Dear design office,

We sell home appliances under our own brand, online only. We need a robot vacuum and mop that finds its way by laser, for flats with hard floors, short carpets and pets. Plan for 50,000 a year at a middle price: cost matters, but a returned robot costs us more than a slightly dearer part. Most returns come from hair, clogged brushes and damage in the post. Owners must be able to clear the main brush and any swivelling wheel without tools, and the packed robot must survive a 0.8 m drop.

It must pass under furniture with 110 mm clear, turn round in a 400 mm gap, and weigh no more than 4.5 kg empty. It should drive at 0.25 m/s or more and cross door sills up to 20 mm. We will advertise 2,700 Pa of suction, 600 ml of dust, 350 ml of water, and 2.6 hours on a charge at a rated 25 W. The battery is 14.4 V, as in our other machines, and must stay under 100 Wh so that the parcel ships easily. The robot has to meet IEC 60335-2-2.

It works with our existing emptying station, which we won't change. The robot backs onto it, guided by a 38 kHz infrared beacon. Once it stands in place, two sprung contacts, 84 mm apart, rise to between 10 and 14 mm above the floor and give 19 V and 1 A. The station sucks the dust out from below, on the centre line, 175 mm behind the line of the contacts.

Our maker is a plastics moulder with a hand assembly line. Its presses can't mould two colours in one shot, and the line has screwdrivers and simple jigs but no time for adjusting anything.

Kind regards,
Head of Product

# The design

**What the brief asks of the machine**

Full, the robot weighs (3.8 + 0.55) x 9.81 = 43 N. Three cases size it: a 20 mm sill, a collision at full speed, and a full box behind the axle. In use, the enemies are hair and water.

**Decisions**

1. **Turning in a 400 mm gap: a round body with its wheels on the diameter.** A square front would clean corners better. At 350 mm wide, though, its corners lie 247 mm from the centre and sweep 495 mm. The round body sweeps 353 mm over its rubber strip. Two side brushes reach into the corners; their bristles give way.

2. **Seeing all round under 110 mm: a turret.** A laser behind the bumper would see less than half the room. I buy a complete scanner and let it look over the 82 mm deck through three openings of 113 degrees. The top is at 102 mm. The hood is screwed to the shell, 2 mm clear of the turning head, so that a knock doesn't go straight into the scanner.

3. **Dust and water: one box that slides out at the rear.** Two containers would need two latches and two trips to the sink. One box puts up to 0.55 kg behind the axle, so battery and board go in front. A 0.28 kg steel bar adds 0.283 x 9.81 x 118/126 = 2.6 N to the caster. I estimate 2.5 to 3 N there with a full box; without the bar the nose would be about to lift. A tank filled to the brim holds 80 ml over its rated 350 and takes off another 0.08 x 9.81 x 139/126 = 0.9 N, which leaves about 2 N.

4. **Sills, first the nose.** A straight bumper down to 9.5 mm would read every higher sill as a wall. The bumper's nose is therefore cut back at 45 degrees from 20 mm, and a fixed chin carries on the slope. Skids, runners and ramps on brush guard and mop lead the edge through. A sill over 16 mm still presses the bumper, so the software must drive on for a moment.

5. **Sills, then the wheels.** Skids 4 mm off the floor lift the belly by up to 16 mm on a 20 mm sill, and fixed wheels would hang. Each wheel sits on an arm, pivoted 62 mm ahead of the axle, that drops 24 degrees or 27 mm. The spring's 14 N on a 44 mm lever gives 14 x 44/62 = 10 N at the tyre. At full drop only about 4 N is left.

6. **Wheel drive: a 385 motor and three spur stages, 59:1.** The arm is also the gearcase.
   - Speed: 82 rpm on a 70 mm tyre is 0.30 m/s. The motor then turns at 4,800 rpm, half its 9,500.
   - Torque: the current limit gives 0.018 N m. With 70 % efficiency, 0.018 x 59 x 0.7 = 0.74 N m, or 21 N at each tyre. A tyre carries an estimated 14 to 19 N, so grip gives out before the motor.
   - Last mesh: 0.74 N m on a 20 mm radius is 37 N, and 37/(7 x 0.8 x 0.3) = 22 MPa in the nylon pinion's teeth.
   - Bearings: the weight on the overhung tyre puts 19 x 25.5/14.9 = 33 N on the inner bush, or 1.3 MPa on 5 x 5 mm of bronze.

7. **Hair: a roller that comes out by hand.** A latched guard frees the 158 mm roller, and the caster pulls out of its socket. The roller has a ball bearing at each end, and a labyrinth ring guards each wheel axle. The brush head floats 2.2 mm down and 5.2 mm up to follow carpet. A bellows to the box would collect fluff, so a rubber lip slides on a shoe curved about the head's pivot. The roller's 6.6:1 drive gives 1,200 rpm from 7,900; the side brushes' 32:1 gives 150 rpm from 4,900.

8. **Suction.** A 48 mm wheel at 26,000 rpm has a rim speed of 65 m/s. 1.2 x 65² = 5,100 Pa, and a little over half of that is the 2,700 Pa. The blower sits beside the box, after the filter, on rubber mounts, and a boot leads its exhaust to the left vent.

9. **Water only when wanted.** A wick would wet the floor wherever the robot stops. A small pump feeds the mop instead, and a sprung valve shuts the tank when the box is drawn. Whether water siphons through the resting pump needs a test; if so, the hose needs a sprung check valve.

10. **Meeting the station.** Two rigid pads lie 84 mm apart with their faces 11.5 mm up. The port is 175 mm behind them. Its flap is held shut by a 6 N spring 8 mm behind the hinge and leaves its seat at 48/(748 x 17) N/mm² = 3.8 kPa. The robot's own suction holds it tighter.

11. **Collisions.** 4.35 kg at 0.3 m/s carries 0.2 J. Two spring leaves push the bumper out; at about 0.45 N/mm each they absorb only 0.004 J over its 3 mm. The stops take the rest, and their strength must be worked out. The bumper's ends float 1.5 mm sideways, so that a push on a flank also turns it onto a switch.

12. **Battery.** Eight 18650 cells, 14.4 V x 5.2 Ah, make 75 Wh.

**How each family is made**

- Shells, chassis and covers: moulded PC-ABS, mostly 2 to 2.5 mm. Faces have 1 degree of draft, tall walls and ribs 0.6, and many edges that the parting climbs 3. White shell, dark windows and black strip are separate parts, as the presses need.
- Box: moulded polycarbonate, welded ultrasonically. Hinge pins are glued in, because a press fit would craze it.
- Gearcases: glass-filled nylon. Gears: acetal and nylon. Motor pinions: hobbed brass.
- Tyres are cured on their hubs. The roller's blades are moulded over its core in a second tool.
- Larger pins and axles are cold-headed, pads and leaves stamped, foam die-cut.
- Bought: motors, blower, scanner, pump, pack, sensors, switches, bearings and screws.

**Leads**

Looms run under the shell and round or over the wheel hoods, to sockets round the board's edge. Each wheel's lead lies in a free bow for the arm's travel. Battery and power switch have two cores a pole for 4.4 A. A flame-retardant shield covers most of the board against drips.

**Assembly and service**

1. Build the gearboxes, caster and brush head.
2. Fit caster, pads, switches, cliff sensors, pump and duct to the chassis, then brush head and roller.
3. Lower in the side drives and wheel modules; fit pivot pins and hoods.
4. Fit bar, wheel springs, blower, board and scanner; plug the leads; fit the rear cover and slide in the box.
5. Plug in the docking receivers, screw down the top shell (11 screws), add the keys, and snap on the deck, which hides the screws.
6. Fit bumper, lower strip and front cover, then battery, hatch and side brushes.

The owner reaches box, filter, mop, roller and caster without tools. A side brush takes one screw, the battery four.

**Check against the brief**

- Under 110 mm: met, 102 mm.
- Turn in 400 mm: met, 353 mm for the body.
- 4.5 kg: met, 3.8 kg, of which the bar is 0.28 kg of dead mass.
- 0.25 m/s: met, 0.30 m/s.
- 20 mm sills: missed on a smooth square edge, which meets the tyre at arccos(15/35) = 65 degrees. Friction alone would need tan 65° = 2.1, and rubber gives about 1; the tyres slip, the more so with 4 N at full drop. Deeper lugs are needed, unless a test shows that the 2 mm tread notches catch the edge.
- Short carpets: the brush head follows them, but the mop can't lift; the software must steer round them while it is fitted.
- 2,700 Pa: the blower's rating; to be tested through the filter.
- 600 ml of dust: met by calculation, about 610 ml. The room holds 700 ml, and filter and port take about 90 ml of it. A robot 4 mm lower would lose 4 x 84 x 152 mm³ = 51 ml and leave only about 560 ml, so box, shell, bumper and turret stand that much higher.
- 350 ml of water: met, about 430 ml.
- 2.6 h at 25 W: met by calculation, 65 of 75 Wh. At full suction I expect about 55 W and 1.4 h. 2,700 Pa and 2.6 h don't go together; may the advertisement say so?
- 14.4 V, under 100 Wh: met, 75 Wh.
- Station: contacts, port position, 38 kHz receivers and 19 V (the full pack has 16.8 V) met; opening the flap to be tested. If the station pulls less than 3.8 kPa, the flap's spring must be softer.
- Roller and caster without tools: met.
- 0.8 m drop and IEC 60335-2-2: to be tested. The packaging isn't in the model yet and must be designed first.
- Two-colour limit and no adjustment: met.
- Middle price: not costed. Nor is 50,000 a year shown; parts cost, mould cavities and line time come before tooling.

design.py (build123d, millimetres) builds the pieces and their assembly, and ends with product, the parts list, where each made piece names the folder of its shop programs. Its other words: bodies: what moves as one, the first standing still; joins: how the copies of a body hold; joints: a tree, each at 0 in the pose drawn; stops: copies that meet at the end of a range; couples: gears, screws, belts and cables; followers: pushed along until they touch; rolls: how it runs on the floor; springs: their two ends; cables: drawn only; order: each copy with the way it comes from, and how far; show: about six seconds of the product at work; along: threaded on before the wire is fixed; bends: pressed aside as the other moves; limbs: a latch, tab or flap that bends as part of its piece; yearly: how many are made in a year; spec: the ratings, loads, sizes and flows of such a product; turn: leaves its place by turning; drives: what moves each axis; tools: tool points with their payload. Part 1 of 5:

FILE: design.py
"""Round lidar robot vacuum and mop. Forward is -x, its left is -y; bearings count from ahead toward the left."""
from math import acos, asin, atan2, cos, degrees, hypot, pi, radians, sin, sqrt, tan

from build123d import *


SIDES = (-1, 1)  # left, right

# ---- Moulding
DRAFT = 1
DEEP_DRAFT = 0.6  # tall walls, ribs and towers
PARTING_DRAFT = 3  # edges that the mould's parting climbs
WALL = 2.5
COVE, ROOT = 1, 0.6  # radii of the inside corners between walls, and at the feet of ribs and bosses
PILOT = {1.7: 1.35, 2.2: 1.75, 2.6: 2.05, 2.9: 2.3}  # cored holes for thread-forming screws
CLEAR = {2.2: 2.5, 2.6: 2.9, 2.9: 3.2}

# ---- Outside
BODY_R = 175
SKIRT_Z = 18  # the widest line
SHOULDER_Z, KNEE_Z = 77, 76.3  # where the wall turns in, outside and inside
LEAN = 2.5 / (SHOULDER_Z - SKIRT_Z)  # the side wall leans in
RIM_R = 169
DECK_Z = 82
DECK_R = 161
SHELL_BOTTOM = 22
SHELL_TOP = 79.6
SHELL_UNDER = 77.1
APRON_R, APRON_Z, APRON_END = (162.8, 165.3), 30, (83.5, 95)  # the wall behind the bumper
SHELL_START = 7  # x of the rear shell's ends
NOTCH_BEARING = 98
BUMPER_X = -1
BUMPER_END = 3
BUMPER_WALL = 2.6
BUMPER_LIP_R, LEDGE_R = 163.6, 165.6  # its lip, and the shell's plate under it
BUMPER_TRAVEL = 3
STRIP_BOTTOM = 9.5
STEP = 20  # the highest threshold: a 45 degree lead-in starts there on the bumper's nose and goes on as the fixed chin
CHIN_TOP, CHIN_Y, NOSE_Z = 15.7, 36, 16
CHIN_TOOTH_Y, CHIN_TOOTH_TOP = 9, 16.8  # two teeth reach up into the bumper, so that no edge catches in the gap over the chin
STRIP_SCREW_R = 168.8
STRIP_SCREWS = (-82, -52, -22, 22, 52, 82)  # bearings
STRIP_SEAT, STRIP_BOSS_TOP, STRIP_BOSS_D = 15.6, 27, 8.8
WINDOW_T = 1.2
WINDOW_Z = (29.5, 54)
WINDOW_STEP_Z = 22
WINDOW_END, WINDOW_STEP, RUB_END = -30, -48, -51.5  # x of each end
WINDOW_SEAM = 26
RUB_Z = (20, 27)
RUB_PROUD = 0.7
VENT_BEARING, VENT_W, VENT_TOP = 114.75, 53.3, 48
VENT_ROWS, VENT_ROW_Z, VENT_ROW_PITCH = 5, 27, 4.3
VENT_T, VENT_FLANGE_TOP = 3.8, 58  # with its flange behind the shell
VENT_SLOTS = (107.7, 2.9, 7, 2.1)  # first bearing, pitch in degrees, length, height
BAY_BEARING = 126
BOX_TOP = 68.5  # 4 mm lower, the dust room would hold only 560 ml
BOX_SEAM, BOX_BAND = 51.5, (3, 0.35)  # the band over the seam: its height, and how far it stands out
BOX_CORNER = 6
TURRET_X = -48
TURRET_R, COLLAR_R = 38.5, 39.7
HEIGHT = 102
SCAN_Z = (84.5, 92)
SCAN_SLOTS = (60, 180, 300)
SCAN_SPAN = 113
CAP_D, CAP_T = 68, 0.61
KEY_X, KEY_Y, KEY_D = -129, 13.5, 16
KEY_PLATE = (52, 24)
KEY_FLANGE, KEY_FLAT = (8.85, 1.3), 8.3  # radius and thickness, and a flat that keeps the gate off the cup
KEY_TRAVEL, KEY_FREE = 0.25, 0.4  # a key rests on its switch, with room above and below for the tolerances
DECK_HOOKS = [(-155, 0, 180), *[(x, s * y, s * way) for x, y, way in ((-122, 92, 180), (0, 150, 90), (85, 126, 90), (145, 35, 0)) for s in SIDES]]  # place, and the way its barb points
DECK_CATCH = 74.1
RECEIVER_R, RECEIVER_BEARINGS, RECEIVER_SEAT = 155, (172, 188), 73.6  # the docking receivers look astern over the box
RECEIVER, RECEIVER_LEAD_Y = (17.3, 9, -4.4, 0.8), -27  # from its screw to its lens, width, bottom and top
FINGER_Y, FINGER_TOP = 12.5, 75.6  # the notch over the release button

# ---- Chassis
FLOOR_Z = 12
FLOOR_TOP = 14.4
FRONT_R = 162
SIDE_Y = 161
FENCE_TOP = 38
SHELL_SEAT = 74.4
SHELL_SCREWS = [(x, s * y) for x, y in ((-154, 32), (-84, 82), (-82, 134), (39, 152)) for s in SIDES] + [(32, -90), (108, -80.4), (108, 105)]
GUIDE = (-14, 155.5)  # the bumper's pegs
GUIDE_PEG, GUIDE_FLOAT = (5, 3), 1.5  # they float sideways, so that a push on a flank swings the bumper about the chin and onto that side's switch
GUIDE_X = -159  # where the strip's fingers lie beside the chin
PUSHER_X = -149
BATTERY_X, BATTERY = -84.5, (37, 135, 37)  # eight 18650 cells, 4S2P
BAY_ROOF = 52.5
BULKHEAD_X = (-49.3, -46.7)
ALCOVE_Y, ALCOVE_ROOF = 28, 34  # the battery's plug and the loop of its lead lie behind it, under the same hatch
PACK_SOCKET_AT, PACK_SOCKET = (-57.3, 0), (16, 7)
HATCH_SCREWS = [(x, s * y) for x, y in ((-111.5, 58), (-57.5, 34)) for s in SIDES]
COVER_Z, COVER_R, COVER_X = 9.6, (155.5, 164), (-43, 39)  # front and rear bottom cover
COVER_SEAT, COVER_BOSS = 11.8, (8.4, 13.2)
COVER_SCREWS = [(x, s * y) for x, y in ((-141, 30), (-60, 80)) for s in SIDES], [(45, -97), (68, -142), (48, 120), (97, 124.5)]
SKID_Y, SKID_Z, RUNNER_Y, RUNNER_Z = 23, 4, 45, 7.2  # ribs that lead a threshold under the caster, the brush guard and the mop
WEIGHT_X, WEIGHT, WEIGHT_SCREW_Y, WEIGHT_HOLE = -118, (19.05, 120, 15.875), 30, 3.4  # it balances a full box and keeps 2.5 to 3 N on the caster, or about 2 N with the tank filled to the brim
PAD_AT, PAD, PAD_T, PAD_LEG, PAD_TAB = (-122, 42), 18, 0.46, 5, 10
CLIFF_AT = [(x, s * y, turn) for x, y, turn in ((-141, 46, 90), (-30, 153, 0)) for s in SIDES]
CLIFF, CLIFF_PANEL = (15, 6.4), 1.2
IR_AT = [(158, a, FENCE_TOP) for a in (0, 28.5, -28.5)] + [(159, -73, FENCE_TOP)]  # radius, bearing, seat
SWITCH, SWITCH_PITCH, SWITCH_FOOT = (12.8, 6.5, 5.8), 6.5, 1.5  # subminiature microswitch
LEVER_AT, LEVER_L, LEVER_REST, LEVER_RANGE, LEVER_ROLLER = (-5.4, 5.3), 10.8, 12.5, 10.5, (4.8, 3.4)
LEVER_PRESSED = 3.5  # degrees left at the stop of what presses it: midway between switching and bottoming
BUMP_SWITCH_Y, BUMP_SWITCH_Z, BUMP_LEVER_REST = 61.5, 21, 19  # a detector switch: it closes in the first third of the bumper's travel
LEAF_X, LEAF_Y, LEAF_Z = -161.6, 20, 23
LEAF_T, LEAF_W, LEAF_ROOT, LEAF_L, LEAF_BEND, LEAF_R = 0.3, 9, 6, 29.5, 4, 3
SPEAKER_AT, SPEAKER_D = (62, 136), 28
PUMP_AT, PUMP_D, PUMP_EAR = (78, 115), 15.5, (-14.5, -2, 32)
DRIP_AT = (93, 109)
ROCKER_AT, ROCKER_RIM, ROCKER_HOLE, ROCKER_TOP = (10, -93.7), (21, 15), (19.4, 13), 16.8  # sunk, so that no threshold tips it
VALVE_AT, VALVE_LIFT = (115, 20.6), 1.5  # y and z, at the tank's floor; how far the coupling's spigot lifts the poppet
CONTACT_AT, CONTACT = (-108, 23), (10, 5)
BOARD_Z, BOARD_T = 57.8, 1.6
BOARD_OUTLINE = [(-153, -25), (-144, -29), (-144, -52), (-135, -65), (-88, -65), (-88, 65), (-135, 65), (-144, 52), (-144, 29), (-153, 25)]
BOARD_SCREWS = [(x, s * y) for x, y in ((-145, 13.5), (-100, 50)) for s in SIDES]
SOCKETS = {"switch": (-92, -55), "fan": (-92, -39), "receivers": (-92, -27.25), "lidar": (-92, -17.5), "box": (-100, -26), "roller": (-92, 24), "battery": (-92, 37.5), "speaker": (-92, 50.5), "pump": (-92, 58.5), "dock": (-149, 0),
           **{f"{side} {what}": (x, s * y) for s, side in zip(SIDES, ("left", "right")) for what, x, y in (("wheel", -104.5, 60.5), ("flank", -118.5, 61), ("brush", -128.5, 60.5), ("front", -140, 41))}}
XH, PH, ZH = 2.5, 2, 1.5  # pin pitches of the JST sockets
SHIELD_Z, SHIELD_T, SHIELD_SEAT = 69, 1.8, 1.2
HOOD_FOOT, HOOD_SEAT = 71, 73.6
HOOD_SCREWS = (45, (70, 160, 200, 290))  # radius, bearings
LIDAR_FOOT, LIDAR_SEAT = 63.6, 66
LIDAR_EARS, LIDAR_SOCKET = ((-32, 32), (8, 37)), (-28, -17.5)
LIDAR_LOOK = 55

# ---- Wheel modules
TYRE_D, TYRE_W, RIM_D, TREADS = 70, 17, 60, 24
TRACK = 230
ARM_Y = 125.5  # the gearcase's inner face
ARM_TILT = 6
ARM_DROP = 24
ARM_DEPTH = 15.5
PLATE = 2  # floors and covers of the gearcases
CASE_WALL, EAR_R = 1.8, 2.8
WHEEL_STAGES = ((0.5, 12, 46), (0.6, 13, 52), (0.8, 13, 50))  # module, pinion, wheel: 59 to 1
SHIFT = 0.3
ARM_PINS = [sum(m * (a + b) / 2 for m, a, b in WHEEL_STAGES[:k]) for k in (1, 2)]
ARM_L = sum(m * (a + b) / 2 for m, a, b in WHEEL_STAGES)
ARM_R = (14.5, 23.8)
ARM_LUG, LUG_D = (-1, 22), 7
ARM_SCREWS = [(u, s * v) for u, v in ((-12, 13), (79.5, 17)) for s in SIDES]
AXLE_D, AXLE_PLAY, AXLE_HUB_D, AXLE_GEAR_D = 5, 0.02, 4.5, 5.6
AXLE_Z = (-13, -3.2, 2.8, 12.3, 17.3)  # tip, hub seat's end, gear seat, tail
GEAR_HUB_R, THRUST_D = 3.3, 4  # a gear runs on a small boss of its case, so that the gate on its hub stands clear
AXLE_HUB_R, INNER_BUSH_Z = 5.8, -2.4  # the axle gear runs likewise on the inner bush
BUSH_D, BUSH_L = 9, 5
PIN_D, PIN_L, PIN_HEAD = 3, 27, (5.2, 1.2)
SPRING_PIN_D, LUG_BORE = 3.175, 3.13  # either lug of the arm turns on the pivot pin or grips the spring pin
HOOD_Y, HOOD_WALL, HOOD_GAP = (102.5, 148), 1.9, 1.6  # the gap is that round the tyre
HOOD_FEET = [(-1, 152), (17, 152), (44.5, 108.5)]
FOOT_Z = 20
WELL_X = (38, 30)  # behind the tyre, behind the arm
LIFT_SWITCH_Y, LIFT_SWITCH_Z = 132.5, 59.3
SPRING_POST = (28, 151.5)
SPRING_D, SPRING_WIRE = 7, 0.8

# ---- Caster
CASTER_X, CASTER_TRAIL, CASTER_D, CASTER_W = -133, 7, 24, 16
WELL_R, WELL_ROOF, SOCKET_TOP = 21, 33, 45
STEM_D, STEM_KNURL_D, STEM_Z = 4, 4.4, (25.5, 32.7, 44.9, 48)
GRIP_RING, GRIP_GROOVE = (3.2, 0.8), 1.3  # it squeezes through the socket, so that the caster pulls out by hand
CASTER_AXLE_L = 24

# ---- Side brushes
BRUSH_AT = (-100, 107)
BRUSH_BEARING = 23
BRUSH_R, SLEEVE_R, SLEEVE_Z = 82, 33, 6.6
SIDE_STAGES = ((0.5, 10, 58), (0.5, 10, 56))  # 32 to 1
SIDE_PIN = SIDE_STAGES[0][0] * sum(SIDE_STAGES[0][1:]) / 2
SIDE_L = sum(m * (a + b) / 2 for m, a, b in SIDE_STAGES)
SIDE_TURN = 53.5  # from the motor to the brush
SIDE_DEPTH = 11
SIDE_EARS = (-17, SIDE_L + 21)
SIDE_R = (13.2, 17.6, 17.1)
SIDE_MOTOR_Z = FLOOR_TOP + SIDE_DEPTH + PLATE
SIDE_SQUARE = 5
SIDE_POST = 20.6  # the cover's screws, on both sides of the middle gear

# ---- Brush head
ROLLER_X, ROLLER_Z, ROLLER_D, ROLLER_L, CORE_D = -6, 20, 40, 158, 17.4
ROLLER_SQUARE, ROLLER_FLOAT, ROLLER_TILT = 8.4, 1.1, 9  # the square tapers, so that the roller tilts out
HEAD_PIVOT = (-56, 60)  # x, y of the arms
HEAD_DROP, HEAD_LIFT, HEAD_STOP_X = 2.5, 6, 12  # it lies on the floor by its own weight, 2.2 above its lower stop
HEAD_SINK = 1  # how far bristles and blades give before the guard's runners carry it
TUNNEL_R, TUNNEL_Y, HEAD_BOTTOM = 21.5, 82, 6
MOUTH_Y, MOUTH_Z, INLET_Z = 34, (31, 45), (33, 44.5)
SHOE_R, SHOE_T, SHOE_Y, SHOE_Z = 81.6, 1.6, 44, (17.5, 62)
SEAL_FLARE, SEAL_SQUEEZE = 35, 0.4
TRUNNION_D = 4.4
SADDLE_TOP = ROLLER_Z + TRUNNION_D / 2 + 0.2
LATCH_Y, GUARD_KEY = 48, (14, 26, 5)  # the key's two sides and its height
ROLLER_STAGES = ((0.5, 12, 56), (0.8, 22, 31))  # 6.6 to 1
ROLLER_PIN = ROLLER_STAGES[0][0] * sum(ROLLER_STAGES[0][1:]) / 2
ROLLER_SPAN = sum(m * (a + b) / 2 for m, a, b in ROLLER_STAGES)
ROLLER_RISE = 61  # the motor stands this steeply over the roller
ROLLER_DEPTH = 12.5
ROLLER_BOLT = 26.5
ROLLER_R = (14.5, 17.1, 15.9)
ROLLER_EAR = (8, -19)
CLAMP_AT = (-46, 64.5)
HUMP_TOP = 49
GROOVE_Z, STRIP_T, CHEVRON = 6.9, 2.2, (3, 73)
BLADE_RINGS, BLADE_RING = (-74.5, 0, 74.5), (4, 1.6)  # they tie the two blades round the core
TUFTS, TUFT_PITCH, TUFT_D, TUFT_L, RIDGE = 11, 6, 2.6, 12.9, (5, 11.3, 2.8, 70)  # in each half row; the ridge's width, top, and inner and outer end

# ---- Fan, box and tank
FAN_AT, FAN_Z, FAN_TURN = (76, -110), 36, 17  # its snout points at the vent
IMPELLER_D = 48  # 65 m/s at the rim
SNOUT_AT, SNOUT = (-22.5, -31), 19
BOOT, BOOT_WALL, BOOT_SQUEEZE = (37, -21.3, 11), 1.2, 0.3  # width, bottom and top about the snout
FAN_EARS = [(34 * cos(radians(30)), 34 * sin(radians(30))), (36 * cos(radians(140)), 36 * sin(radians(140))), (32 * cos(radians(315)), 32 * sin(radians(315)))]
DUCT_TOP = 34
DUCT_R = 24
DUCT_EARS = [(28.5 * cos(radians(a)), 28.5 * sin(radians(a))) for a in (205, 335)]
BAY_Y, BAY_END, BAY_WALL, BAY_TOP = (-75.5, 100.6), 112.4, 2.8, 64
BOX_BOTTOM, BOX_RIM = 14.7, 66.3
BOX_X, BOX_Y = (27, 116), (-74, 100)  # the dust room's outside
CHORD_X = 113
OUTLET = (55, 97, 19.5, 30.5)  # x and z of the clean-air window
FILTER_T, FILTER_TOP = (10, 3, 1.6), 63  # pleated filter, sponge, pre-filter
FILTER_GAP, FILTER_RIM, FILTER_WEDGE = 2.9, 4, 0.3  # a 4 mm foam gasket is squeezed into the gap
FLAP_AT, FLAP_L, FLAP_W, FLAP_TAIL, FLAP_OPEN = (70, 18.6), 32, 42, 13, 25
FLAP_SEAT = 20.65
COIL_D, COIL_WIRE, COIL_L = 8, 0.7, 9.3
RELEASE_X, RELEASE_FLOOR, RELEASE_Y = 132, 52, 17  # the lever's pivot, and the floor and half width of its well
RELEASE_Z, RELEASE_PIVOT_D = RELEASE_FLOOR + COIL_L + PLATE, 4
RELEASE_BOSS, RELEASE_SPRING, RELEASE_END = 138.5, 147, 169.3  # x of each
RELEASE_PAD, RELEASE_BARB, RELEASE_SADDLE = 55.3, 71.3, (11.3, 13.7)
RELEASE_SEAT = 66.2
TANK_R, TANK_Y, TONGUE = 171.9, 123, (1.2, 2)  # the tank's inside at the seam; a shear tongue of the top is welded into it all round
DIVIDER = 1.3  # the dust room's rear wall above the seam
LID_AT, LID_LUGS, LID_LUG = (23.8, 63.8), (-56, 82), 5  # the dust cover's hinge: x and z, y of its lugs, and their size
LID_TAB_Y, LID_TAB_W, LID_TAB_X, LID_CATCH, LID_WELL = -40, 24, (115.4, 120.4), 58.6, (135, 54)  # its two catches in the tank top's finger well
LID_TAB_HALF, LID_BARB = LID_TAB_W / 2 - 0.4, (0.85, LID_CATCH - 0.6)  # how far a barb stands out, and the height of its crest
INLET_FLAP, INLET_FLAP_Z = (76, -16.5, 6, 0.5), 47  # width, bottom and top about the line where it bends, thickness
FILLER_AT, FILLER_D = (135, 62), 18
MOP_X, MOP_Y, MOP_R, MOP_Z, MOP_NOSE = 87, 113, 150, 4, 74
MOP_NOSE_Y = MOP_Y - 0.5
MOP_PEGS, MAGNET = [(124, -62), (124, 62), (143, 0)], 5
MAGNET_Z = BOX_BOTTOM + 5


# ---- Outlines and features that many pieces share

def spot(r, bearing):
    return -r * cos(radians(bearing)), -r * sin(radians(bearing))


def skin(z):
    """Radius of the side wall at a height."""
    return BODY_R - (z - SKIRT_Z) * LEAN


def slope(height, draft=DEEP_DRAFT):
    return height * tan(radians(draft))


def outline(*corners):
    """A polygon; a corner's third number is its radius."""
    with BuildSketch() as sketch:
        Polygon(*[c[:2] for c in corners], align=None)
        for x, y, radius in (c for c in corners if len(c) > 2):
            fillet(sketch.vertices().sort_by_distance((x, y, 0))[0], radius)
    return sketch.sketch


def rect(x0, x1, y0, y1, radius=0):
    with BuildSketch() as sketch:
        with Locations(((x0 + x1) / 2, (y0 + y1) / 2)):
            if radius:
                RectangleRounded(abs(x1 - x0), abs(y1 - y0), radius)
            else:
                Rectangle(abs(x1 - x0), abs(y1 - y0))
    return sketch.sketch


def around(at, length, width, radius=0):
    return rect(at[0] - length / 2, at[0] + length / 2, at[1] - width / 2, at[1] + width / 2, radius)


def disc(at, d):
    with BuildSketch() as sketch:
        with Locations(tuple(at)):
            Circle(d / 2)
    return sketch.sketch


def link(a, ra, b, rb):
    """Two circles and the tangents between them."""
    way = atan2(b[1] - a[1], b[0] - a[0])
    side = acos((ra - rb) / hypot(b[0] - a[0], b[1] - a[1]))
    on = lambda c, r, t: (c[0] + r * cos(way + t), c[1] + r * sin(way + t))
    with BuildSketch() as sketch:
        with BuildLine():
            ThreePointArc(on(a, ra, side), on(a, ra, pi), on(a, ra, -side))
            Line(on(a, ra, -side), on(b, rb, -side))
            ThreePointArc(on(b, rb, -side), on(b, rb, 0), on(b, rb, side))
            Line(on(b, rb, side), on(a, ra, side))
        make_face()
    return sketch.sketch


def belly(*circles):
    """Circles (x, r) in a row on the x axis, wrapped by their tangents."""
    turns = [pi] + [acos((a[1] - b[1]) / (b[0] - a[0])) for a, b in zip(circles, circles[1:])] + [0]
    on = lambda c, t: (c[0] + c[1] * cos(t), c[1] * sin(t))
    with BuildSketch() as sketch:
        with BuildLine():
            ThreePointArc(on(circles[0], turns[1]), on(circles[0], pi), on(circles[0], -turns[1]))
            ThreePointArc(on(circles[-1], turns[-2]), on(circles[-1], 0), on(circles[-1], -turns[-2]))
            for s in SIDES:
                for a, b, t in zip(circles, circles[1:], turns[1:]):
                    Line(on(a, s * t), on(b, s * t))
                for c, t0, t1 in zip(circles[1:-1], turns[1:], turns[2:]):
                    ThreePointArc(on(c, s * t0), on(c, s * (t0 + t1) / 2), on(c, s * t1))
        make_face()
    return sketch.sketch


def prism(sketch, z0, z1, draft=DRAFT, edge=0):
    """The sketch at z0, drawn to z1 and narrowing by the draft; edge is the radius round its far end."""
    base = Plane((0, 0, z0), z_dir=(0, 0, 1 if z1 > z0 else -1))
    solid = Solid.extrude(Pos(0, 0, z0) * sketch.face(), (0, 0, z1 - z0))
    if draft:
        solid = solid.draft([f for f in solid.faces() if abs(f.normal_at().Z) < 0.5], base, draft)
    return solid.fillet(edge, solid.edges().filter_by(level(z1))) if edge else solid


def pad(sketches, z0, z1, draft=DRAFT, mode=Mode.ADD, edge=0):
    add([prism(s, z0, z1, draft, edge) for s in (sketches if isinstance(sketches, list) else [sketches])], mode=mode)


def pocket(sketches, z0, z1, draft=DRAFT, edge=0):
    pad(sketches, z0, z1, draft, Mode.SUBTRACT, edge)


def level(z):
    """Picks the edges that lie at a height."""
    return lambda edge: all(abs((edge @ t).Z - z) < 1e-4 for t in (0, 0.5, 1))


def inside_corners(builder):
    """The edges at which two faces meet in a sharp hollow."""
    met, corners = {}, ShapeList()
    for face in builder.faces():
        for edge in face.edges():
            normal = face.normal_at(edge @ 0.5)
            if edge in met and normal.cross(met[edge]).dot(edge % 0.5) < -0.5:
                corners.append(edge)
            met[edge] = normal
    return corners


def bosses(places, d, z0, z1, draft=DRAFT):
    pad([disc(p, d) for p in places], z0, z1, draft)


def holes(places, d, z0, z1, draft=0):
    pocket([disc(p, d) for p in places], z0, z1, draft)


def spun(*corners, first=0, last=360):
    """A profile of (r, z) turned about z between two bearings."""
    face = (Plane.XZ * outline(*corners)).face().rotate(Axis.Z, 180 + first)
    return Solid.revolve(face, last - first, Axis.Z)


def along_x(sketch, x0, x1, draft=0):
    """A sketch of (y, z) drawn from x0 to x1."""
    return prism(sketch, x0, x1, draft).moved(Plane.YZ.location)


def along_y(sketch, y0, y1, draft=0):
    """A sketch of (x, z) drawn from y0 to y1."""
    return prism(sketch, -y0, -y1, draft).moved(Plane.XZ.location)


def rib(profile, y0, y1, root, tip, draft=DEEP_DRAFT):
    """A profile of (x, z) between two sides that are drafted from its root to its tip."""
    return along_y(profile, min(y0, y1) - 1, max(y0, y1) + 1) & prism(rect(-200, 200, y0, y1), root, tip, draft)


def sector(first, last, z0, z1, corner=0):
    """A drafted block through the side wall between two bearings, with round upper corners."""
    block = prism(outline(spot(150, first), spot(200, first), spot(400, (first + last) / 2), spot(200, last), spot(150, last)), z0, z1, DEEP_DRAFT)
    if corner:
        radial = [e for e in block.edges().group_by(Axis.Z)[-1] if abs((e % 0.5).cross(Vector(e.center().X, e.center().Y).normalized()).Z) < 0.02]
        block = block.fillet(corner, radial)
    return block


def both(*places):
    """Each place and its mirror image on the other side of the robot."""
    return [(x, s * y) for x, y in places for s in SIDES]


def shifted(places, by):
    return [(x + by[0], y + by[1]) for x, y in places]


def teeth(module, count, shift=0, turn=0, backlash=0.08):
    """An involute gear of 20 degrees with a tooth at the angle turn; backlash in modules."""
    pitch, angle = module * count / 2, radians(20)
    base, tip, root = pitch * cos(angle), pitch + module * (1 + shift), pitch - module * (1.25 - shift)
    involute = lambda a: tan(a) - a
    half = lambda r: (pi / 2 + 2 * shift * tan(angle) - backlash) / count + involute(angle) - involute(acos(min(base / r, 1)))
    on = lambda r, k, side: Vector(r, 0).rotate(Axis.Z, turn + 360 * k / count + side * degrees(half(r)))
    flank = (root, (max(base, root) + tip) / 2 - 0.15 * module, tip)
    edges = []
    for k in range(count):
        edges += [Edge.make_three_point_arc(*[on(r, k, -1) for r in flank]), Edge.make_line(on(tip, k, -1), on(tip, k, 1)),
                  Edge.make_three_point_arc(*[on(r, k, 1) for r in flank[::-1]]), Edge.make_line(on(root, k, 1), on(root, k + 1, -1))]
    return Sketch([Face(Wire(edges))])


def driven_teeth(stage, shift=-SHIFT):
    """The wheel of a stage, with a gap toward the pinion at -x."""
    return teeth(stage[0], stage[2], shift, 180 + 180 / stage[2])


def ring(inner, outer, z0, z1):
    """A drafted ring between two radii, widest at z0."""
    lean = slope(abs(z1 - z0), DRAFT)
    return spun((inner, z0), (outer, z0), (outer - lean, z1), (inner + lean, z1))


O = (0, 0)


# ---- Where the units lie. A gearcase's frame starts at its motor's face: z along the shaft, x toward the output

def facing(at, z_dir, x_dir=None):
    return Plane(origin=at, x_dir=x_dir, z_dir=z_dir).location


def arm_frame(s):
    way = Vector(cos(radians(ARM_TILT)), 0, -sin(radians(ARM_TILT)))
    return Plane(Vector(0, s * ARM_Y, TYRE_D / 2) - way * ARM_L, way, (0, s, 0)).location


def side_frame(s):
    way = Vector(cos(radians(SIDE_TURN)), s * sin(radians(SIDE_TURN)))
    return Plane(Vector(BRUSH_AT[0], s * BRUSH_AT[1], SIDE_MOTOR_Z) - way * SIDE_L, way, (0, 0, -1)).location


def point(frame, *at):
    return (frame * Pos(*at)).position


HEAD_Y, HEAD_R = TUNNEL_Y + WALL, TUNNEL_R + WALL
ROLLER_WAY = Vector(cos(radians(ROLLER_RISE)), 0, -sin(radians(ROLLER_RISE)))
ROLLER_FRAME = Plane(Vector(ROLLER_X, HEAD_Y, ROLLER_Z) - ROLLER_WAY * ROLLER_SPAN, ROLLER_WAY, (0, 1, 0)).location
ROLLER_BOLTS = [(ROLLER_SPAN + s * ROLLER_BOLT * ROLLER_WAY.X, s * ROLLER_BOLT * ROLLER_WAY.Z) for s in SIDES]
PIVOT, HOOK = point(arm_frame(1), *ARM_LUG), point(arm_frame(1), ARM_LUG[0], -ARM_LUG[1])
PIVOT_LUGS = ((ARM_Y - 4.6, ARM_Y - 0.3), (ARM_Y + ARM_DEPTH + 0.3, ARM_Y + ARM_DEPTH + 4.4))
ARM_TOP = TYRE_D / 2 + ARM_R[1]
SIDE_SCREWS = [tuple(point(side_frame(s), u, 0))[:2] for s in SIDES for u in SIDE_EARS]
DROPPED = PIVOT + (HOOK - PIVOT).rotate(Axis.Y, ARM_DROP)  # the spring's lug when the wheel hangs
PRESSED_TIP, PRESSED_ROLLER = (Vector(LEVER_AT) + Vector(LEVER_L, rise).rotate(Axis.Z, LEVER_PRESSED) for rise in (0.15, LEVER_ROLLER[1]))
BUMP_SWITCH_X = PUSHER_X + BUMPER_TRAVEL + PRESSED_TIP.Y
BUMP_SCREWS, BUMP_PEGS = (both((BUMP_SWITCH_X, BUMP_SWITCH_Y + k * SWITCH_PITCH / 2)) for k in (1, -1))
LIFT_SWITCH_X = DROPPED.X + PRESSED_ROLLER.Y + sqrt((LUG_D + LEVER_ROLLER[0]) ** 2 / 4 - (LIFT_SWITCH_Z + SWITCH[0] / 2 - PRESSED_ROLLER.X - DROPPED.Z) ** 2)
LIFT_SWITCH_AT = (LIFT_SWITCH_X + SWITCH_FOOT - SWITCH[1] / 2, LIFT_SWITCH_Y)  # the middle of its case
MOUTH = Pos(ROLLER_X + HEAD_R, 0, ROLLER_Z) * Rot(0, -DEEP_DRAFT, 0) * facing((0, 0, sum(MOUTH_Z) / 2 - ROLLER_Z), (1, 0, 0), (0, 0, 1))
KEY_Z = SHELL_TOP - KEY_FREE
LIDAR_SCREWS = shifted(both(*LIDAR_EARS), (TURRET_X, 0))
WEIGHT_SCREWS = both((WEIGHT_X, WEIGHT_SCREW_Y))
RECEIVER_SCREWS = [spot(RECEIVER_R, a) for a in RECEIVER_BEARINGS]
BOOT_FRAME = Pos(*FAN_AT, FAN_Z) * Rot(0, 0, FAN_TURN) * facing((*SNOUT_AT, SNOUT / 2), (0, -1, 0), (1, 0, 0))
BUMPER_SWING = degrees(BUMPER_TRAVEL / 2 / (GUIDE[1] + GUIDE_PEG[1]))
CHIN_X = BUMPER_X + BUMPER_TRAVEL - skin(STEP) + STEP  # the chin's slope is x = CHIN_X - z; the bumper's nose, pushed in, lines up with it
CHIN_BACK = CHIN_X + 2.3
RELEASE_REACH = Vector(RELEASE_END - RELEASE_X, RELEASE_Z - RELEASE_PAD)
RELEASE_TRAVEL = degrees(asin((RELEASE_Z - RELEASE_FLOOR) / RELEASE_REACH.length) - atan2(RELEASE_REACH.Y, RELEASE_REACH.X))
SHOE_EDGE = Vector(HEAD_PIVOT[0] + sqrt((SHOE_R + SHOE_T) ** 2 - (SHOE_Z[1] - ROLLER_Z) ** 2), SHOE_Z[1]) - Vector(LID_AT)
LID_OPEN = 360 + degrees(atan2(SHOE_EDGE.Y, SHOE_EDGE.X) - asin((BOX_TOP - LID_AT[1]) / SHOE_EDGE.length))  # it then lies on the inlet shoe
TURRET_SCREWS = shifted([spot(HOOD_SCREWS[0], a) for a in HOOD_SCREWS[1]], (TURRET_X, 0))
PUMP_SCREW = (PUMP_AT[0] + PUMP_EAR[0], PUMP_AT[1] + PUMP_EAR[1])


# ---- The outside

def vent_opening(gap):
    """It faces -x, and has round upper corners."""
    half = VENT_W / 2 - gap
    lean = slope(VENT_TOP - SHELL_BOTTOM)
    return along_x(outline((-half, SHELL_BOTTOM - 1), (half, SHELL_BOTTOM - 1), (half - lean, VENT_TOP - gap, 1.5), (lean - half, VENT_TOP - gap, 1.5)), -BODY_R - 5, -BODY_R + 8)


def apron():
    """The inner wall of the front half; it shows in the gap at each end of the bumper."""
    (inner, outer), (step, end) = APRON_R, APRON_END
    lean = slope(SHELL_UNDER - SHELL_BOTTOM)
    with BuildPart() as wall:
        add(spun((inner + lean, SHELL_BOTTOM), (outer - lean, SHELL_BOTTOM), (outer, SHELL_UNDER), (inner, SHELL_UNDER), first=-end - 2, last=end + 2))
        pad(rect(-200, -inner * cos(radians(end)), -200, 200), SHELL_UNDER, SHELL_BOTTOM - 1, DEEP_DRAFT, Mode.INTERSECT)
        pocket(rect(-200, -inner * cos(radians(step)), -200, 200), SHELL_BOTTOM - 1, APRON_Z)
        pocket([Rot(0, 0, a) * rect(-170, -155, -10, 10) for r, a, z in IR_AT if abs(a) < 90], SHELL_BOTTOM, FENCE_TOP + 10)
        pocket(rect(HOOK.X - 6, HOOK.X + 12, -200, 200), SHELL_BOTTOM, HOOK.Z + 4.5)  # passes the spring pins
    return wall.part


def hook_places():
    return [Pos(x, y) * Rot(0, 0, way) for x, y, way in DECK_HOOKS]


SHELL_INSIDE = [(skin(z) - WALL, z) for z in (SHELL_BOTTOM, KNEE_Z)] + [(RIM_R - 1.2, SHELL_TOP)]


def make_top_shell():
    with BuildPart() as shell:
        add(spun((DECK_R - 4, SHELL_UNDER), (DECK_R - 4, SHELL_TOP), (DECK_R + 0.6, SHELL_TOP), (DECK_R + 0.8, DECK_Z - 1), (DECK_R + 4, DECK_Z), (RIM_R, DECK_Z, 2.5), (skin(SHOULDER_Z), SHOULDER_Z, 5),
                 (skin(SHELL_BOTTOM), SHELL_BOTTOM), *SHELL_INSIDE, (DECK_R + 4, SHELL_TOP), (DECK_R + 2.6, SHELL_UNDER), first=85, last=275))
        pad(rect(SHELL_START, 200, -200, 200), SHELL_BOTTOM - 1, DECK_Z + 1, DEEP_DRAFT, Mode.INTERSECT)
        add([*[vent_opening(0).rotate(Axis.Z, s * VENT_BEARING) for s in SIDES], sector(BAY_BEARING, 360 - BAY_BEARING, SHELL_BOTTOM - 1, BOX_TOP + 0.4, BOX_CORNER + 0.4)], mode=Mode.SUBTRACT)
        # the plate under the deck; its front edge carries the bumper's lip
        bosses([O], 2 * (DECK_R - 2), SHELL_UNDER, SHELL_TOP, 0)
        pad(disc(O, 2 * LEDGE_R) & rect(-200, SHELL_START - 0.5, -200, 200), SHELL_UNDER, SHELL_TOP, 0)
        pocket([Rot(0, 0, s * NOTCH_BEARING) * rect(-DECK_R - 4.5, -DECK_R + 1, -3.5, 3.5, 1) for s in (1, -1)], DECK_Z + 1, DECK_Z - 1.2)  # pry notches
        add(apron())
        fillet(inside_corners(shell).filter_by(level(SHELL_UNDER)).filter_by(lambda e: e.length > 100).sort_by(SortBy.RADIUS)[0], COVE)
        pad([rect(48, 140, y - 0.8, y + 0.8) for y in (-50, 13, 76)], SHELL_UNDER, BOX_TOP + 0.4)  # guides over the box
        pad([rect(x - 0.8, x + 0.8, -y, y) for x, y in ((70, 140), (100, 122), (130, 96))], SHELL_UNDER, SHELL_UNDER - 4)
        pocket(around((100, RECEIVER_LEAD_Y), 70, 3), SHELL_UNDER - 4, SHELL_UNDER - 0.5)  # slots that grip the receivers' lead
        # notches in the rear band for a finger and for the docking receivers
        notch = lambda half, top, r: along_x(outline((-half, BOX_TOP), (half, BOX_TOP), (half - 0.1, top, r), (0.1 - half, top, r)), -BODY_R, -RIM_R + 2)
        add([notch(FINGER_Y, FINGER_TOP, 3).rotate(Axis.Z, 180), *[notch(RECEIVER[1] / 2 + 0.25, RECEIVER_SEAT + RECEIVER[3] + 0.2, 0.4).rotate(Axis.Z, a) for a in RECEIVER_BEARINGS]], mode=Mode.SUBTRACT)
        bosses(RECEIVER_SCREWS, 5.4, SHELL_UNDER, RECEIVER_SEAT)
        holes(RECEIVER_SCREWS, PILOT[2.2], RECEIVER_SEAT, SHELL_TOP)
        lifted = ROLLER_Z + (HUMP_TOP - ROLLER_Z + (HEAD_STOP_X - HEAD_PIVOT[0]) * sin(radians(HEAD_LIFT))) / cos(radians(HEAD_LIFT))
        pad([rect(HEAD_STOP_X - 8, HEAD_STOP_X + 0.2, y - 0.9, y + 0.9) for y in (-25, 25)], SHELL_UNDER, lifted, DEEP_DRAFT)  # stop the brush head going up
        bosses(SHELL_SCREWS, 9.6, SHELL_UNDER, SHELL_SEAT)
        holes(SHELL_SCREWS, 6.4, SHELL_TOP, SHELL_SEAT + WALL)
        holes(SHELL_SCREWS, CLEAR[2.9], SHELL_SEAT, SHELL_TOP)
        bosses(TURRET_SCREWS, 6, SHELL_UNDER, HOOD_SEAT)
        holes(TURRET_SCREWS, PILOT[2.6], HOOD_SEAT, SHELL_TOP)
        holes([(TURRET_X, 0)], 2 * COLLAR_R + 0.6, SHELL_UNDER, SHELL_TOP)
        keys = both((KEY_X, KEY_Y))
        bosses(keys, KEY_D + 6, SHELL_UNDER, 76)  # cups that guide and stop the keys
        holes(keys, KEY_D + 2.4, SHELL_TOP, KEY_Z - KEY_FLANGE[1] - KEY_TRAVEL - KEY_FREE)
        holes(keys, 4, 76, SHELL_TOP)
        pad([place * rect(0.1, 1.8, -5.5, 5.5) for place in hook_places()], SHELL_UNDER, DECK_CATCH)  # catches of the deck
        pocket([place * rect(-2.1, 0.1, -4.4, 4.4) for place in hook_places()], SHELL_UNDER, SHELL_TOP, 0)
        pad([around(p, 4, 2) for p in both(LIFT_SWITCH_AT)], SHELL_UNDER, LIFT_SWITCH_Z + SWITCH[0] + 0.2)  # keep the lift switches in their seats
    return shell.part


def key_plate_outline(more=0):
    return link((KEY_X, (KEY_PLATE[1] - KEY_PLATE[0]) / 2), KEY_PLATE[1] / 2 + more, (KEY_X, (KEY_PLATE[0] - KEY_PLATE[1]) / 2), KEY_PLATE[1] / 2 + more)


def make_deck():
    z = DECK_CATCH
    hook = along_y(outline((-1.3, SHELL_TOP), (-1.1, z - 2.1), (0, z - 2.1), (0.65, z - 0.8), (0.65, z - 0.52), (0, z + 0.13), (0, SHELL_TOP)), -5, 5) & prism(rect(-3, 3, -4, 4), SHELL_TOP, z - 3)
    with BuildPart() as deck:
        add(spun((0, SHELL_TOP), (DECK_R, SHELL_TOP), (DECK_R - 0.1, DECK_Z - 0.9), (DECK_R - 2, DECK_Z), (0, DECK_Z)))
        add(spun((0, SHELL_TOP), (COLLAR_R + 0.3, SHELL_TOP), (COLLAR_R + 0.4, DECK_Z - 1), (COLLAR_R + 1.8, DECK_Z), (0, DECK_Z)).moved(Pos(TURRET_X, 0)), mode=Mode.SUBTRACT)
        pocket(key_plate_outline(0.35), DECK_Z, SHELL_TOP, 3)
        pocket(key_plate_outline(1.3), DECK_Z, DECK_Z - 0.7, 60)  # bevel round the button plate
        add([place * hook for place in hook_places()])  # they let go when the deck is prised up
    return deck.part


def make_button_plate():
    with BuildPart() as plate:
        pad(key_plate_outline(), SHELL_TOP, DECK_Z)
        chamfer(plate.edges().group_by(Axis.Z)[-1], 0.4)
        holes(both((KEY_X, KEY_Y)), KEY_D + 0.2, DECK_Z, SHELL_TOP, 2)
        holes(both((KEY_X, KEY_Y)), KEY_D + 2, DECK_Z, DECK_Z - 0.7, 60)  # a bevelled ring round each key
    return plate.part


def make_button():
    """Its origin is the top of the flange; the stem reaches the switch."""
    top, foot, r = DECK_Z - KEY_Z, BOARD_Z + BOARD_T + 5 - KEY_Z, KEY_D / 2 - 0.25
    flange, lip = KEY_FLANGE
    with BuildPart() as key:
        add(spun((0, foot), (1.6, foot), (1.75, 1), (r - 1.5, 1), (r - 1.4, -lip), (flange, -lip), (flange - 0.05, 0), (r, 0), (r - 0.05, top - 0.4), (r - 0.6, top), (r - 1.6, top), (r - 2.6, top - 0.3), (0, top - 0.3)))
        pocket(rect(KEY_FLAT, KEY_D, -flange, flange), -lip, 0, 0)
    return key.part


def scan_slot(bearing):
    """One of the laser's three openings, with round ends."""
    outer, inner, half = TURRET_R + 2, TURRET_R - WALL - 2, (SCAN_Z[1] - SCAN_Z[0]) / 2
    end = SCAN_SPAN / 2 - degrees(half / TURRET_R)
    return [spun((inner, SCAN_Z[0] + 0.1), (outer, SCAN_Z[0] - 0.1), (outer, SCAN_Z[1] + 0.1), (inner, SCAN_Z[1] - 0.1), first=bearing - end, last=bearing + end),
            *[along_x(disc((0, SCAN_Z[0] + half), 2 * half - 0.25), -outer, -inner).rotate(Axis.Z, bearing + s * end) for s in SIDES]]


def make_turret_hood():
    r, inner = TURRET_R, TURRET_R - WALL
    with BuildPart() as hood:
        add(spun((COLLAR_R + 0.1, HOOD_FOOT), (COLLAR_R - 0.05, DECK_Z - 0.4, 1), (r + 0.1, DECK_Z + 0.6), (r - 0.1, HEIGHT - 3.5, 2), (CAP_D / 2 + 1, HEIGHT, 1), (CAP_D / 2 + 0.15, HEIGHT), (CAP_D / 2 + 0.15, HEIGHT - CAP_T), (0, HEIGHT - CAP_T),
                 (0, HEIGHT - CAP_T - 2), (inner - 2, HEIGHT - CAP_T - 2), (inner - 0.1, HEIGHT - 4.3), (inner + 0.1, DECK_Z - 0.6), (inner + 1.05, DECK_Z - 1.6), (inner + 1.2, HOOD_FOOT)))
        for bearing in SCAN_SLOTS:
            add(scan_slot(bearing), mode=Mode.SUBTRACT)
        ears = [Rot(0, 0, a) * outline((-r + 1, -7), (-r + 1, 7), (-HOOD_SCREWS[0] - 3.4, 3.4, 2), (-HOOD_SCREWS[0] - 3.4, -3.4, 2)) for a in HOOD_SCREWS[1]]
        pad(ears, HOOD_FOOT, HOOD_SEAT, 0)
        holes([spot(HOOD_SCREWS[0], a) for a in HOOD_SCREWS[1]], CLEAR[2.6], HOOD_FOOT, HOOD_SEAT)
    return hood.part


def make_turret_cap():
    with BuildPart() as cap:
        Cylinder(CAP_D / 2, CAP_T, align=(Align.CENTER, Align.CENTER, Align.MIN))
    return cap.part


def layer(deep, proud, first=-89, last=89):
    """A layer of the bumper's face, from deep under it to proud of it."""
    return spun((skin(10) - deep, 10), (skin(10) + proud, 10), (skin(60) + proud, 60), (skin(60) - deep, 60), first=first, last=last)


def window_outline(gap=0):
    """The window from the side."""
    low, high, end, step = WINDOW_Z[0] + gap, WINDOW_Z[1] - gap, WINDOW_END - gap, WINDOW_STEP + gap
    return along_y(outline((-200, low), (step, low, 0.8), (step, WINDOW_STEP_Z + gap, 1), (end, WINDOW_STEP_Z + gap, 1), (end, high, 1), (-200, high)), -200, 200)


def rub_outline():
    return along_y(rect(-200, RUB_END, *RUB_Z, 0.8), -200, 200)


def sensor_windows():
    """Openings behind the dark window."""
    front = [along_x(around((spot(BODY_R - 2, a)[1], z + 4), 18, 9, 3), -BODY_R - 5, -140) for r, a, z in IR_AT if abs(a) < 45]
    return front + [along_y(around((spot(BODY_R - 2, a)[0], z + 4), 18, 9, 3), 150, BODY_R + 5) for r, a, z in IR_AT if 45 < -a < 90]


def lead_in(x, top):
    """All that lies below a height and ahead of a 45 degree slope which meets the floor at x."""
    return along_y(outline((-200, 0), (x, 0), (x - top, top), (-200, top)), -100, 100)


def nose_slope():
    return lead_in(STEP - skin(STEP), STEP + 5)


BUMPER_INSIDE = [(RIM_R - 1.1, SHELL_TOP + 0.2)] + [(skin(z) - BUMPER_WALL, z) for z in (KNEE_Z, SKIRT_Z)]

def make_bumper():
    screws = [spot(STRIP_SCREW_R, a) for a in STRIP_SCREWS]
    with BuildPart() as bumper:
        add(spun((BODY_R, SKIRT_Z), (skin(SHOULDER_Z), SHOULDER_Z, 5), (RIM_R, DECK_Z, 2.5), (BUMPER_LIP_R + 0.8, DECK_Z), (BUMPER_LIP_R, DECK_Z - 0.6), (BUMPER_LIP_R, SHELL_TOP + 0.2),
                 *BUMPER_INSIDE, first=-95, last=95))
        pad(rect(-200, BUMPER_END, -200, 200), SKIRT_Z, DECK_Z + 1, DEEP_DRAFT, Mode.INTERSECT)
        # screw bosses; two of them carry the fingers that press the switches
        bosses(screws, 5.8, STRIP_BOSS_TOP, SKIRT_Z)
        pad([Rot(0, 0, a) * rect(BUMPER_WALL - BODY_R - 0.6, -STRIP_SCREW_R, -2, 2) for a in STRIP_SCREWS], STRIP_BOSS_TOP, SKIRT_Z)
        pad([rect(x, PUSHER_X - BUMPER_X, y - 1.5, y + 1.5) for x, y in screws[2:4]], STRIP_BOSS_TOP, SKIRT_Z, DEEP_DRAFT)
        pad([rect(PUSHER_X - BUMPER_X - 2, PUSHER_X - BUMPER_X, y, y + 5 * y / abs(y)) for x, y in screws[2:4]], STRIP_BOSS_TOP, SKIRT_Z, DEEP_DRAFT)
        holes(screws, PILOT[2.6], SKIRT_Z, SKIRT_Z + 7)
        add([layer(WINDOW_T, 1) & window_outline(), layer(WINDOW_T, 1) & rub_outline()], mode=Mode.SUBTRACT)
        add([*sensor_windows(), nose_slope()], mode=Mode.SUBTRACT)
    return bumper.part


def window_pane(first, last):
    with BuildPart() as pane:
        add(layer(WINDOW_T, 0, first, last))
        add(window_outline(0.1), mode=Mode.INTERSECT)
    return pane.part


def make_front_window():
    return window_pane(-WINDOW_SEAM + 0.04, WINDOW_SEAM - 0.04)


def make_left_window():
    return window_pane(WINDOW_SEAM + 0.04, 89)


def make_right_window():
    return mirror(make_left_window(), Plane.XZ)


def make_rub_strip():
    with BuildPart() as strip:
        low, high = RUB_Z
        add(spun((skin(low) - WINDOW_T, low), (skin(low) + RUB_PROUD, low, 0.5), (skin(high) + RUB_PROUD, high, 0.5), (skin(high) - WINDOW_T, high), first=-89, last=89))
        add(along_y(rect(-200, RUB_END - 0.3, low - 1, high + 1), -200, 200), mode=Mode.INTERSECT)
        add(nose_slope(), mode=Mode.SUBTRACT)
    return strip.part


STRIP_LIP, BRIDGE_X = FLOOR_Z - 0.3, -FRONT_R - 3.5  # the top of its lip, and the back of its bridge
STRIP_INSIDE = [(BODY_R - 2.4, SKIRT_Z), (BODY_R - 2.9, STRIP_LIP, 0.6)]
STRIP_RAMP_X = CHIN_X - BUMPER_X + 0.5


def make_bumper_strip():
    top = STRIP_LIP
    screws = [spot(STRIP_SCREW_R, a) for a in STRIP_SCREWS]
    pegs = both((GUIDE[0] - BUMPER_X, GUIDE[1]))
    with BuildPart() as strip:
        add(spun((FRONT_R - 3, STRIP_BOTTOM), (BODY_R - 0.8, STRIP_BOTTOM, 1.5), (BODY_R, SKIRT_Z), *STRIP_INSIDE, (FRONT_R - 3, top), first=-95, last=95))
        pad(rect(-200, BUMPER_END, -200, 200), SKIRT_Z, STRIP_BOTTOM - 1, DRAFT, Mode.INTERSECT)
        pad([around((x, y * 1.01), GUIDE_PEG[0] + 6, 11, 2) for x, y in pegs], STRIP_BOTTOM, top, 0)
        pad([around(p, *GUIDE_PEG) for p in pegs], top, FLOOR_TOP + 0.2, 0)  # float in the chassis's pockets
        bosses(screws, STRIP_BOSS_D, top - 1, SKIRT_Z)
        holes(screws, 5.6, STRIP_BOTTOM, STRIP_SEAT, DRAFT)
        holes(screws, CLEAR[2.6], STRIP_SEAT, SKIRT_Z)
        # at the nose the band is cut back to a bridge over the chin, which a threshold must reach first; its lip ends in two fingers beside the chin
        pad(disc(O, 2 * (BODY_R - 2)) & rect(-200, BRIDGE_X, -200, 200), top, SKIRT_Z)
        add([nose_slope(), lead_in(STRIP_RAMP_X, NOSE_Z)], mode=Mode.SUBTRACT)
        pocket(rect(-200, 0, -CHIN_Y - 0.3, CHIN_Y + 0.3), STRIP_BOTTOM, NOSE_Z, DEEP_DRAFT)
        pocket([rect(-200, 0, s * CHIN_TOOTH_Y - 1.5, s * CHIN_TOOTH_Y + 1.5) for s in SIDES], NOSE_Z, CHIN_TOOTH_TOP + 0.25)
    return strip.part


def vent_slots():
    """Rows of staggered slots, as outlines in (y, z) on a panel that faces -x."""
    first, pitch, length, high = VENT_SLOTS
    y = lambda k: -(BODY_R - 1) * sin(radians(first + k * pitch - VENT_BEARING))
    rows = [[(k + 0.4, length) for k in range(4)], [(0.15, 2.6), *[(k + 0.9, length) for k in range(3)], (3.65, 2.6)]]
    return [link((y(k) - (l - high) / 2, VENT_ROW_Z + n * VENT_ROW_PITCH), high / 2, (y(k) + (l - high) / 2, VENT_ROW_Z + n * VENT_ROW_PITCH), high / 2) for n in range(VENT_ROWS) for k, l in rows[n % 2]]


def make_left_vent_panel():
    """Drawn facing -x. The fan's boot seals on its back."""
    low, top, half = SHELL_BOTTOM + 0.1, VENT_FLANGE_TOP, VENT_W / 2 + 1.8
    band = lambda out, deep: spun((skin(low) - deep, low + slope(VENT_T - deep, DRAFT)), (skin(low) - out, low + slope(VENT_T - out, DRAFT)), (skin(top) - out, top), (skin(top) - deep, top), first=-12, last=12)
    with BuildPart() as panel:
        add(band(0, WALL + 0.1) & vent_opening(0.12))
        add(band(WALL + 0.1, VENT_T) & along_x(rect(-half, half, 0, HEIGHT), -BODY_R, -BODY_R + 12))  # flange
        add([along_x(s, -BODY_R - 1, -BODY_R + 8, DRAFT) for s in vent_slots()], mode=Mode.SUBTRACT)
    return panel.part


def make_right_vent_panel():
    return mirror(make_left_vent_panel(), Plane.XZ)


def make_side_brush_hub():
    """Its origin lies on the sleeves' centre plane."""
    with BuildPart() as hub:
        add(spun((0, -1.4), (9.6, -1.4), (9.7, -2.6), (12.4, -2.6), (13, 0), (12.4, 2.6), (9.7, 2.6), (9.6, 0.8), (5.6, 0.8), (5.5, 3.5), (0, 3.5)))
        add([along_x(disc(O, 4.8), 11, SLEEVE_R).rotate(Axis.Z, a) for a in (0, 120, 240)])
        add([tuft_root().rotate(Axis.Z, a) for a in (0, 120, 240)], mode=Mode.SUBTRACT)
        pocket(around(O, SIDE_SQUARE + 0.1, SIDE_SQUARE + 0.1), 3.5, 0.2, 0)
        holes([O], CLEAR[2.6], -1.4, 0.2)
    return hub.part


def tuft_root(end=SLEEVE_R):
    return along_x(disc(O, 2.8), SLEEVE_R - 9, end)


def make_bristle_tuft():
    """Nylon bristles that fan out from the sleeve down to the floor."""
    def bundle(x, z, wide, high, strands=6):
        row = [(wide * (k / (2 * strands) - 0.5), high / 2 * (1 if k % 2 else 0.35)) for k in range(2 * strands + 1)]
        return Wire.make_polygon([(x, y, z + h) for y, h in row] + [(x, y, z - h) for y, h in row[::-1]])
    with BuildPart() as tuft:
        add(tuft_root(SLEEVE_R + 1.5))
        add(Solid.make_loft([bundle(SLEEVE_R + 0.5, 0, 4.4, 3.2), bundle(BRUSH_R, 0.9 - SLEEVE_Z, 10.5, 1.8)], ruled=True))
    return tuft.part


# ---- The chassis and what is fixed in it

def towers(places, d, top, screw, foot=FLOOR_TOP, under=FLOOR_Z):
    """Tall screw bosses, cored from below."""
    bosses(places, d, foot, top, DEEP_DRAFT)
    holes(places, d - 3.2, under, top - 8, DEEP_DRAFT)
    holes(places, PILOT[screw], top - 8, top)


def stubs(places, top, screw, deep, foot=FLOOR_TOP):
    """Short screw bosses with blind holes."""
    bosses(places, 2 * screw + 1, foot, top)
    holes(places, PILOT[screw], top - deep, top)


def hatch_outline(more):
    with BuildSketch() as sketch:
        add(around((BATTERY_X, 0), BATTERY[0] + 6 + 2 * more, BATTERY[1] + 6 + 2 * more, 4 + more))
        add(rect(BATTERY_X, BULKHEAD_X[0] + 2.3 + more, -ALCOVE_Y - 2.3 - more, ALCOVE_Y + 2.3 + more, 2 + more))
        for x, y in HATCH_SCREWS:
            add(link((x, y), 3.6 + more, (BATTERY_X, y), 3.6 + more))
    return sketch.sketch


def pivot_bore(s):
    return along_y(disc((PIVOT.X, PIVOT.Z), PIN_D - 0.04), s * (PIVOT_LUGS[0][0] - 0.5), s * (PIVOT_LUGS[1][1] + 1))


def leaf_bore(s):
    return along_x(disc((s * LEAF_Y, LEAF_Z), PILOT[2.2]), LEAF_X - 1, LEAF_X + 7)


def rear_bores():
    """For the water coupling and the box contacts."""
    return [along_x(s, BAY_END - BAY_WALL - 0.3, BAY_END + 1) for s in (disc(VALVE_AT, 8), around(CONTACT_AT, *CONTACT))]


RIM_FOOT_R = 168  # behind the rim's ends the floor runs on at this radius, round the core of the outer fan tower
RIM_OUTSIDE = [(RIM_FOOT_R, FLOOR_Z), (BODY_R - 0.6, 16.3, 1.5), (skin(SHELL_BOTTOM), SHELL_BOTTOM)]
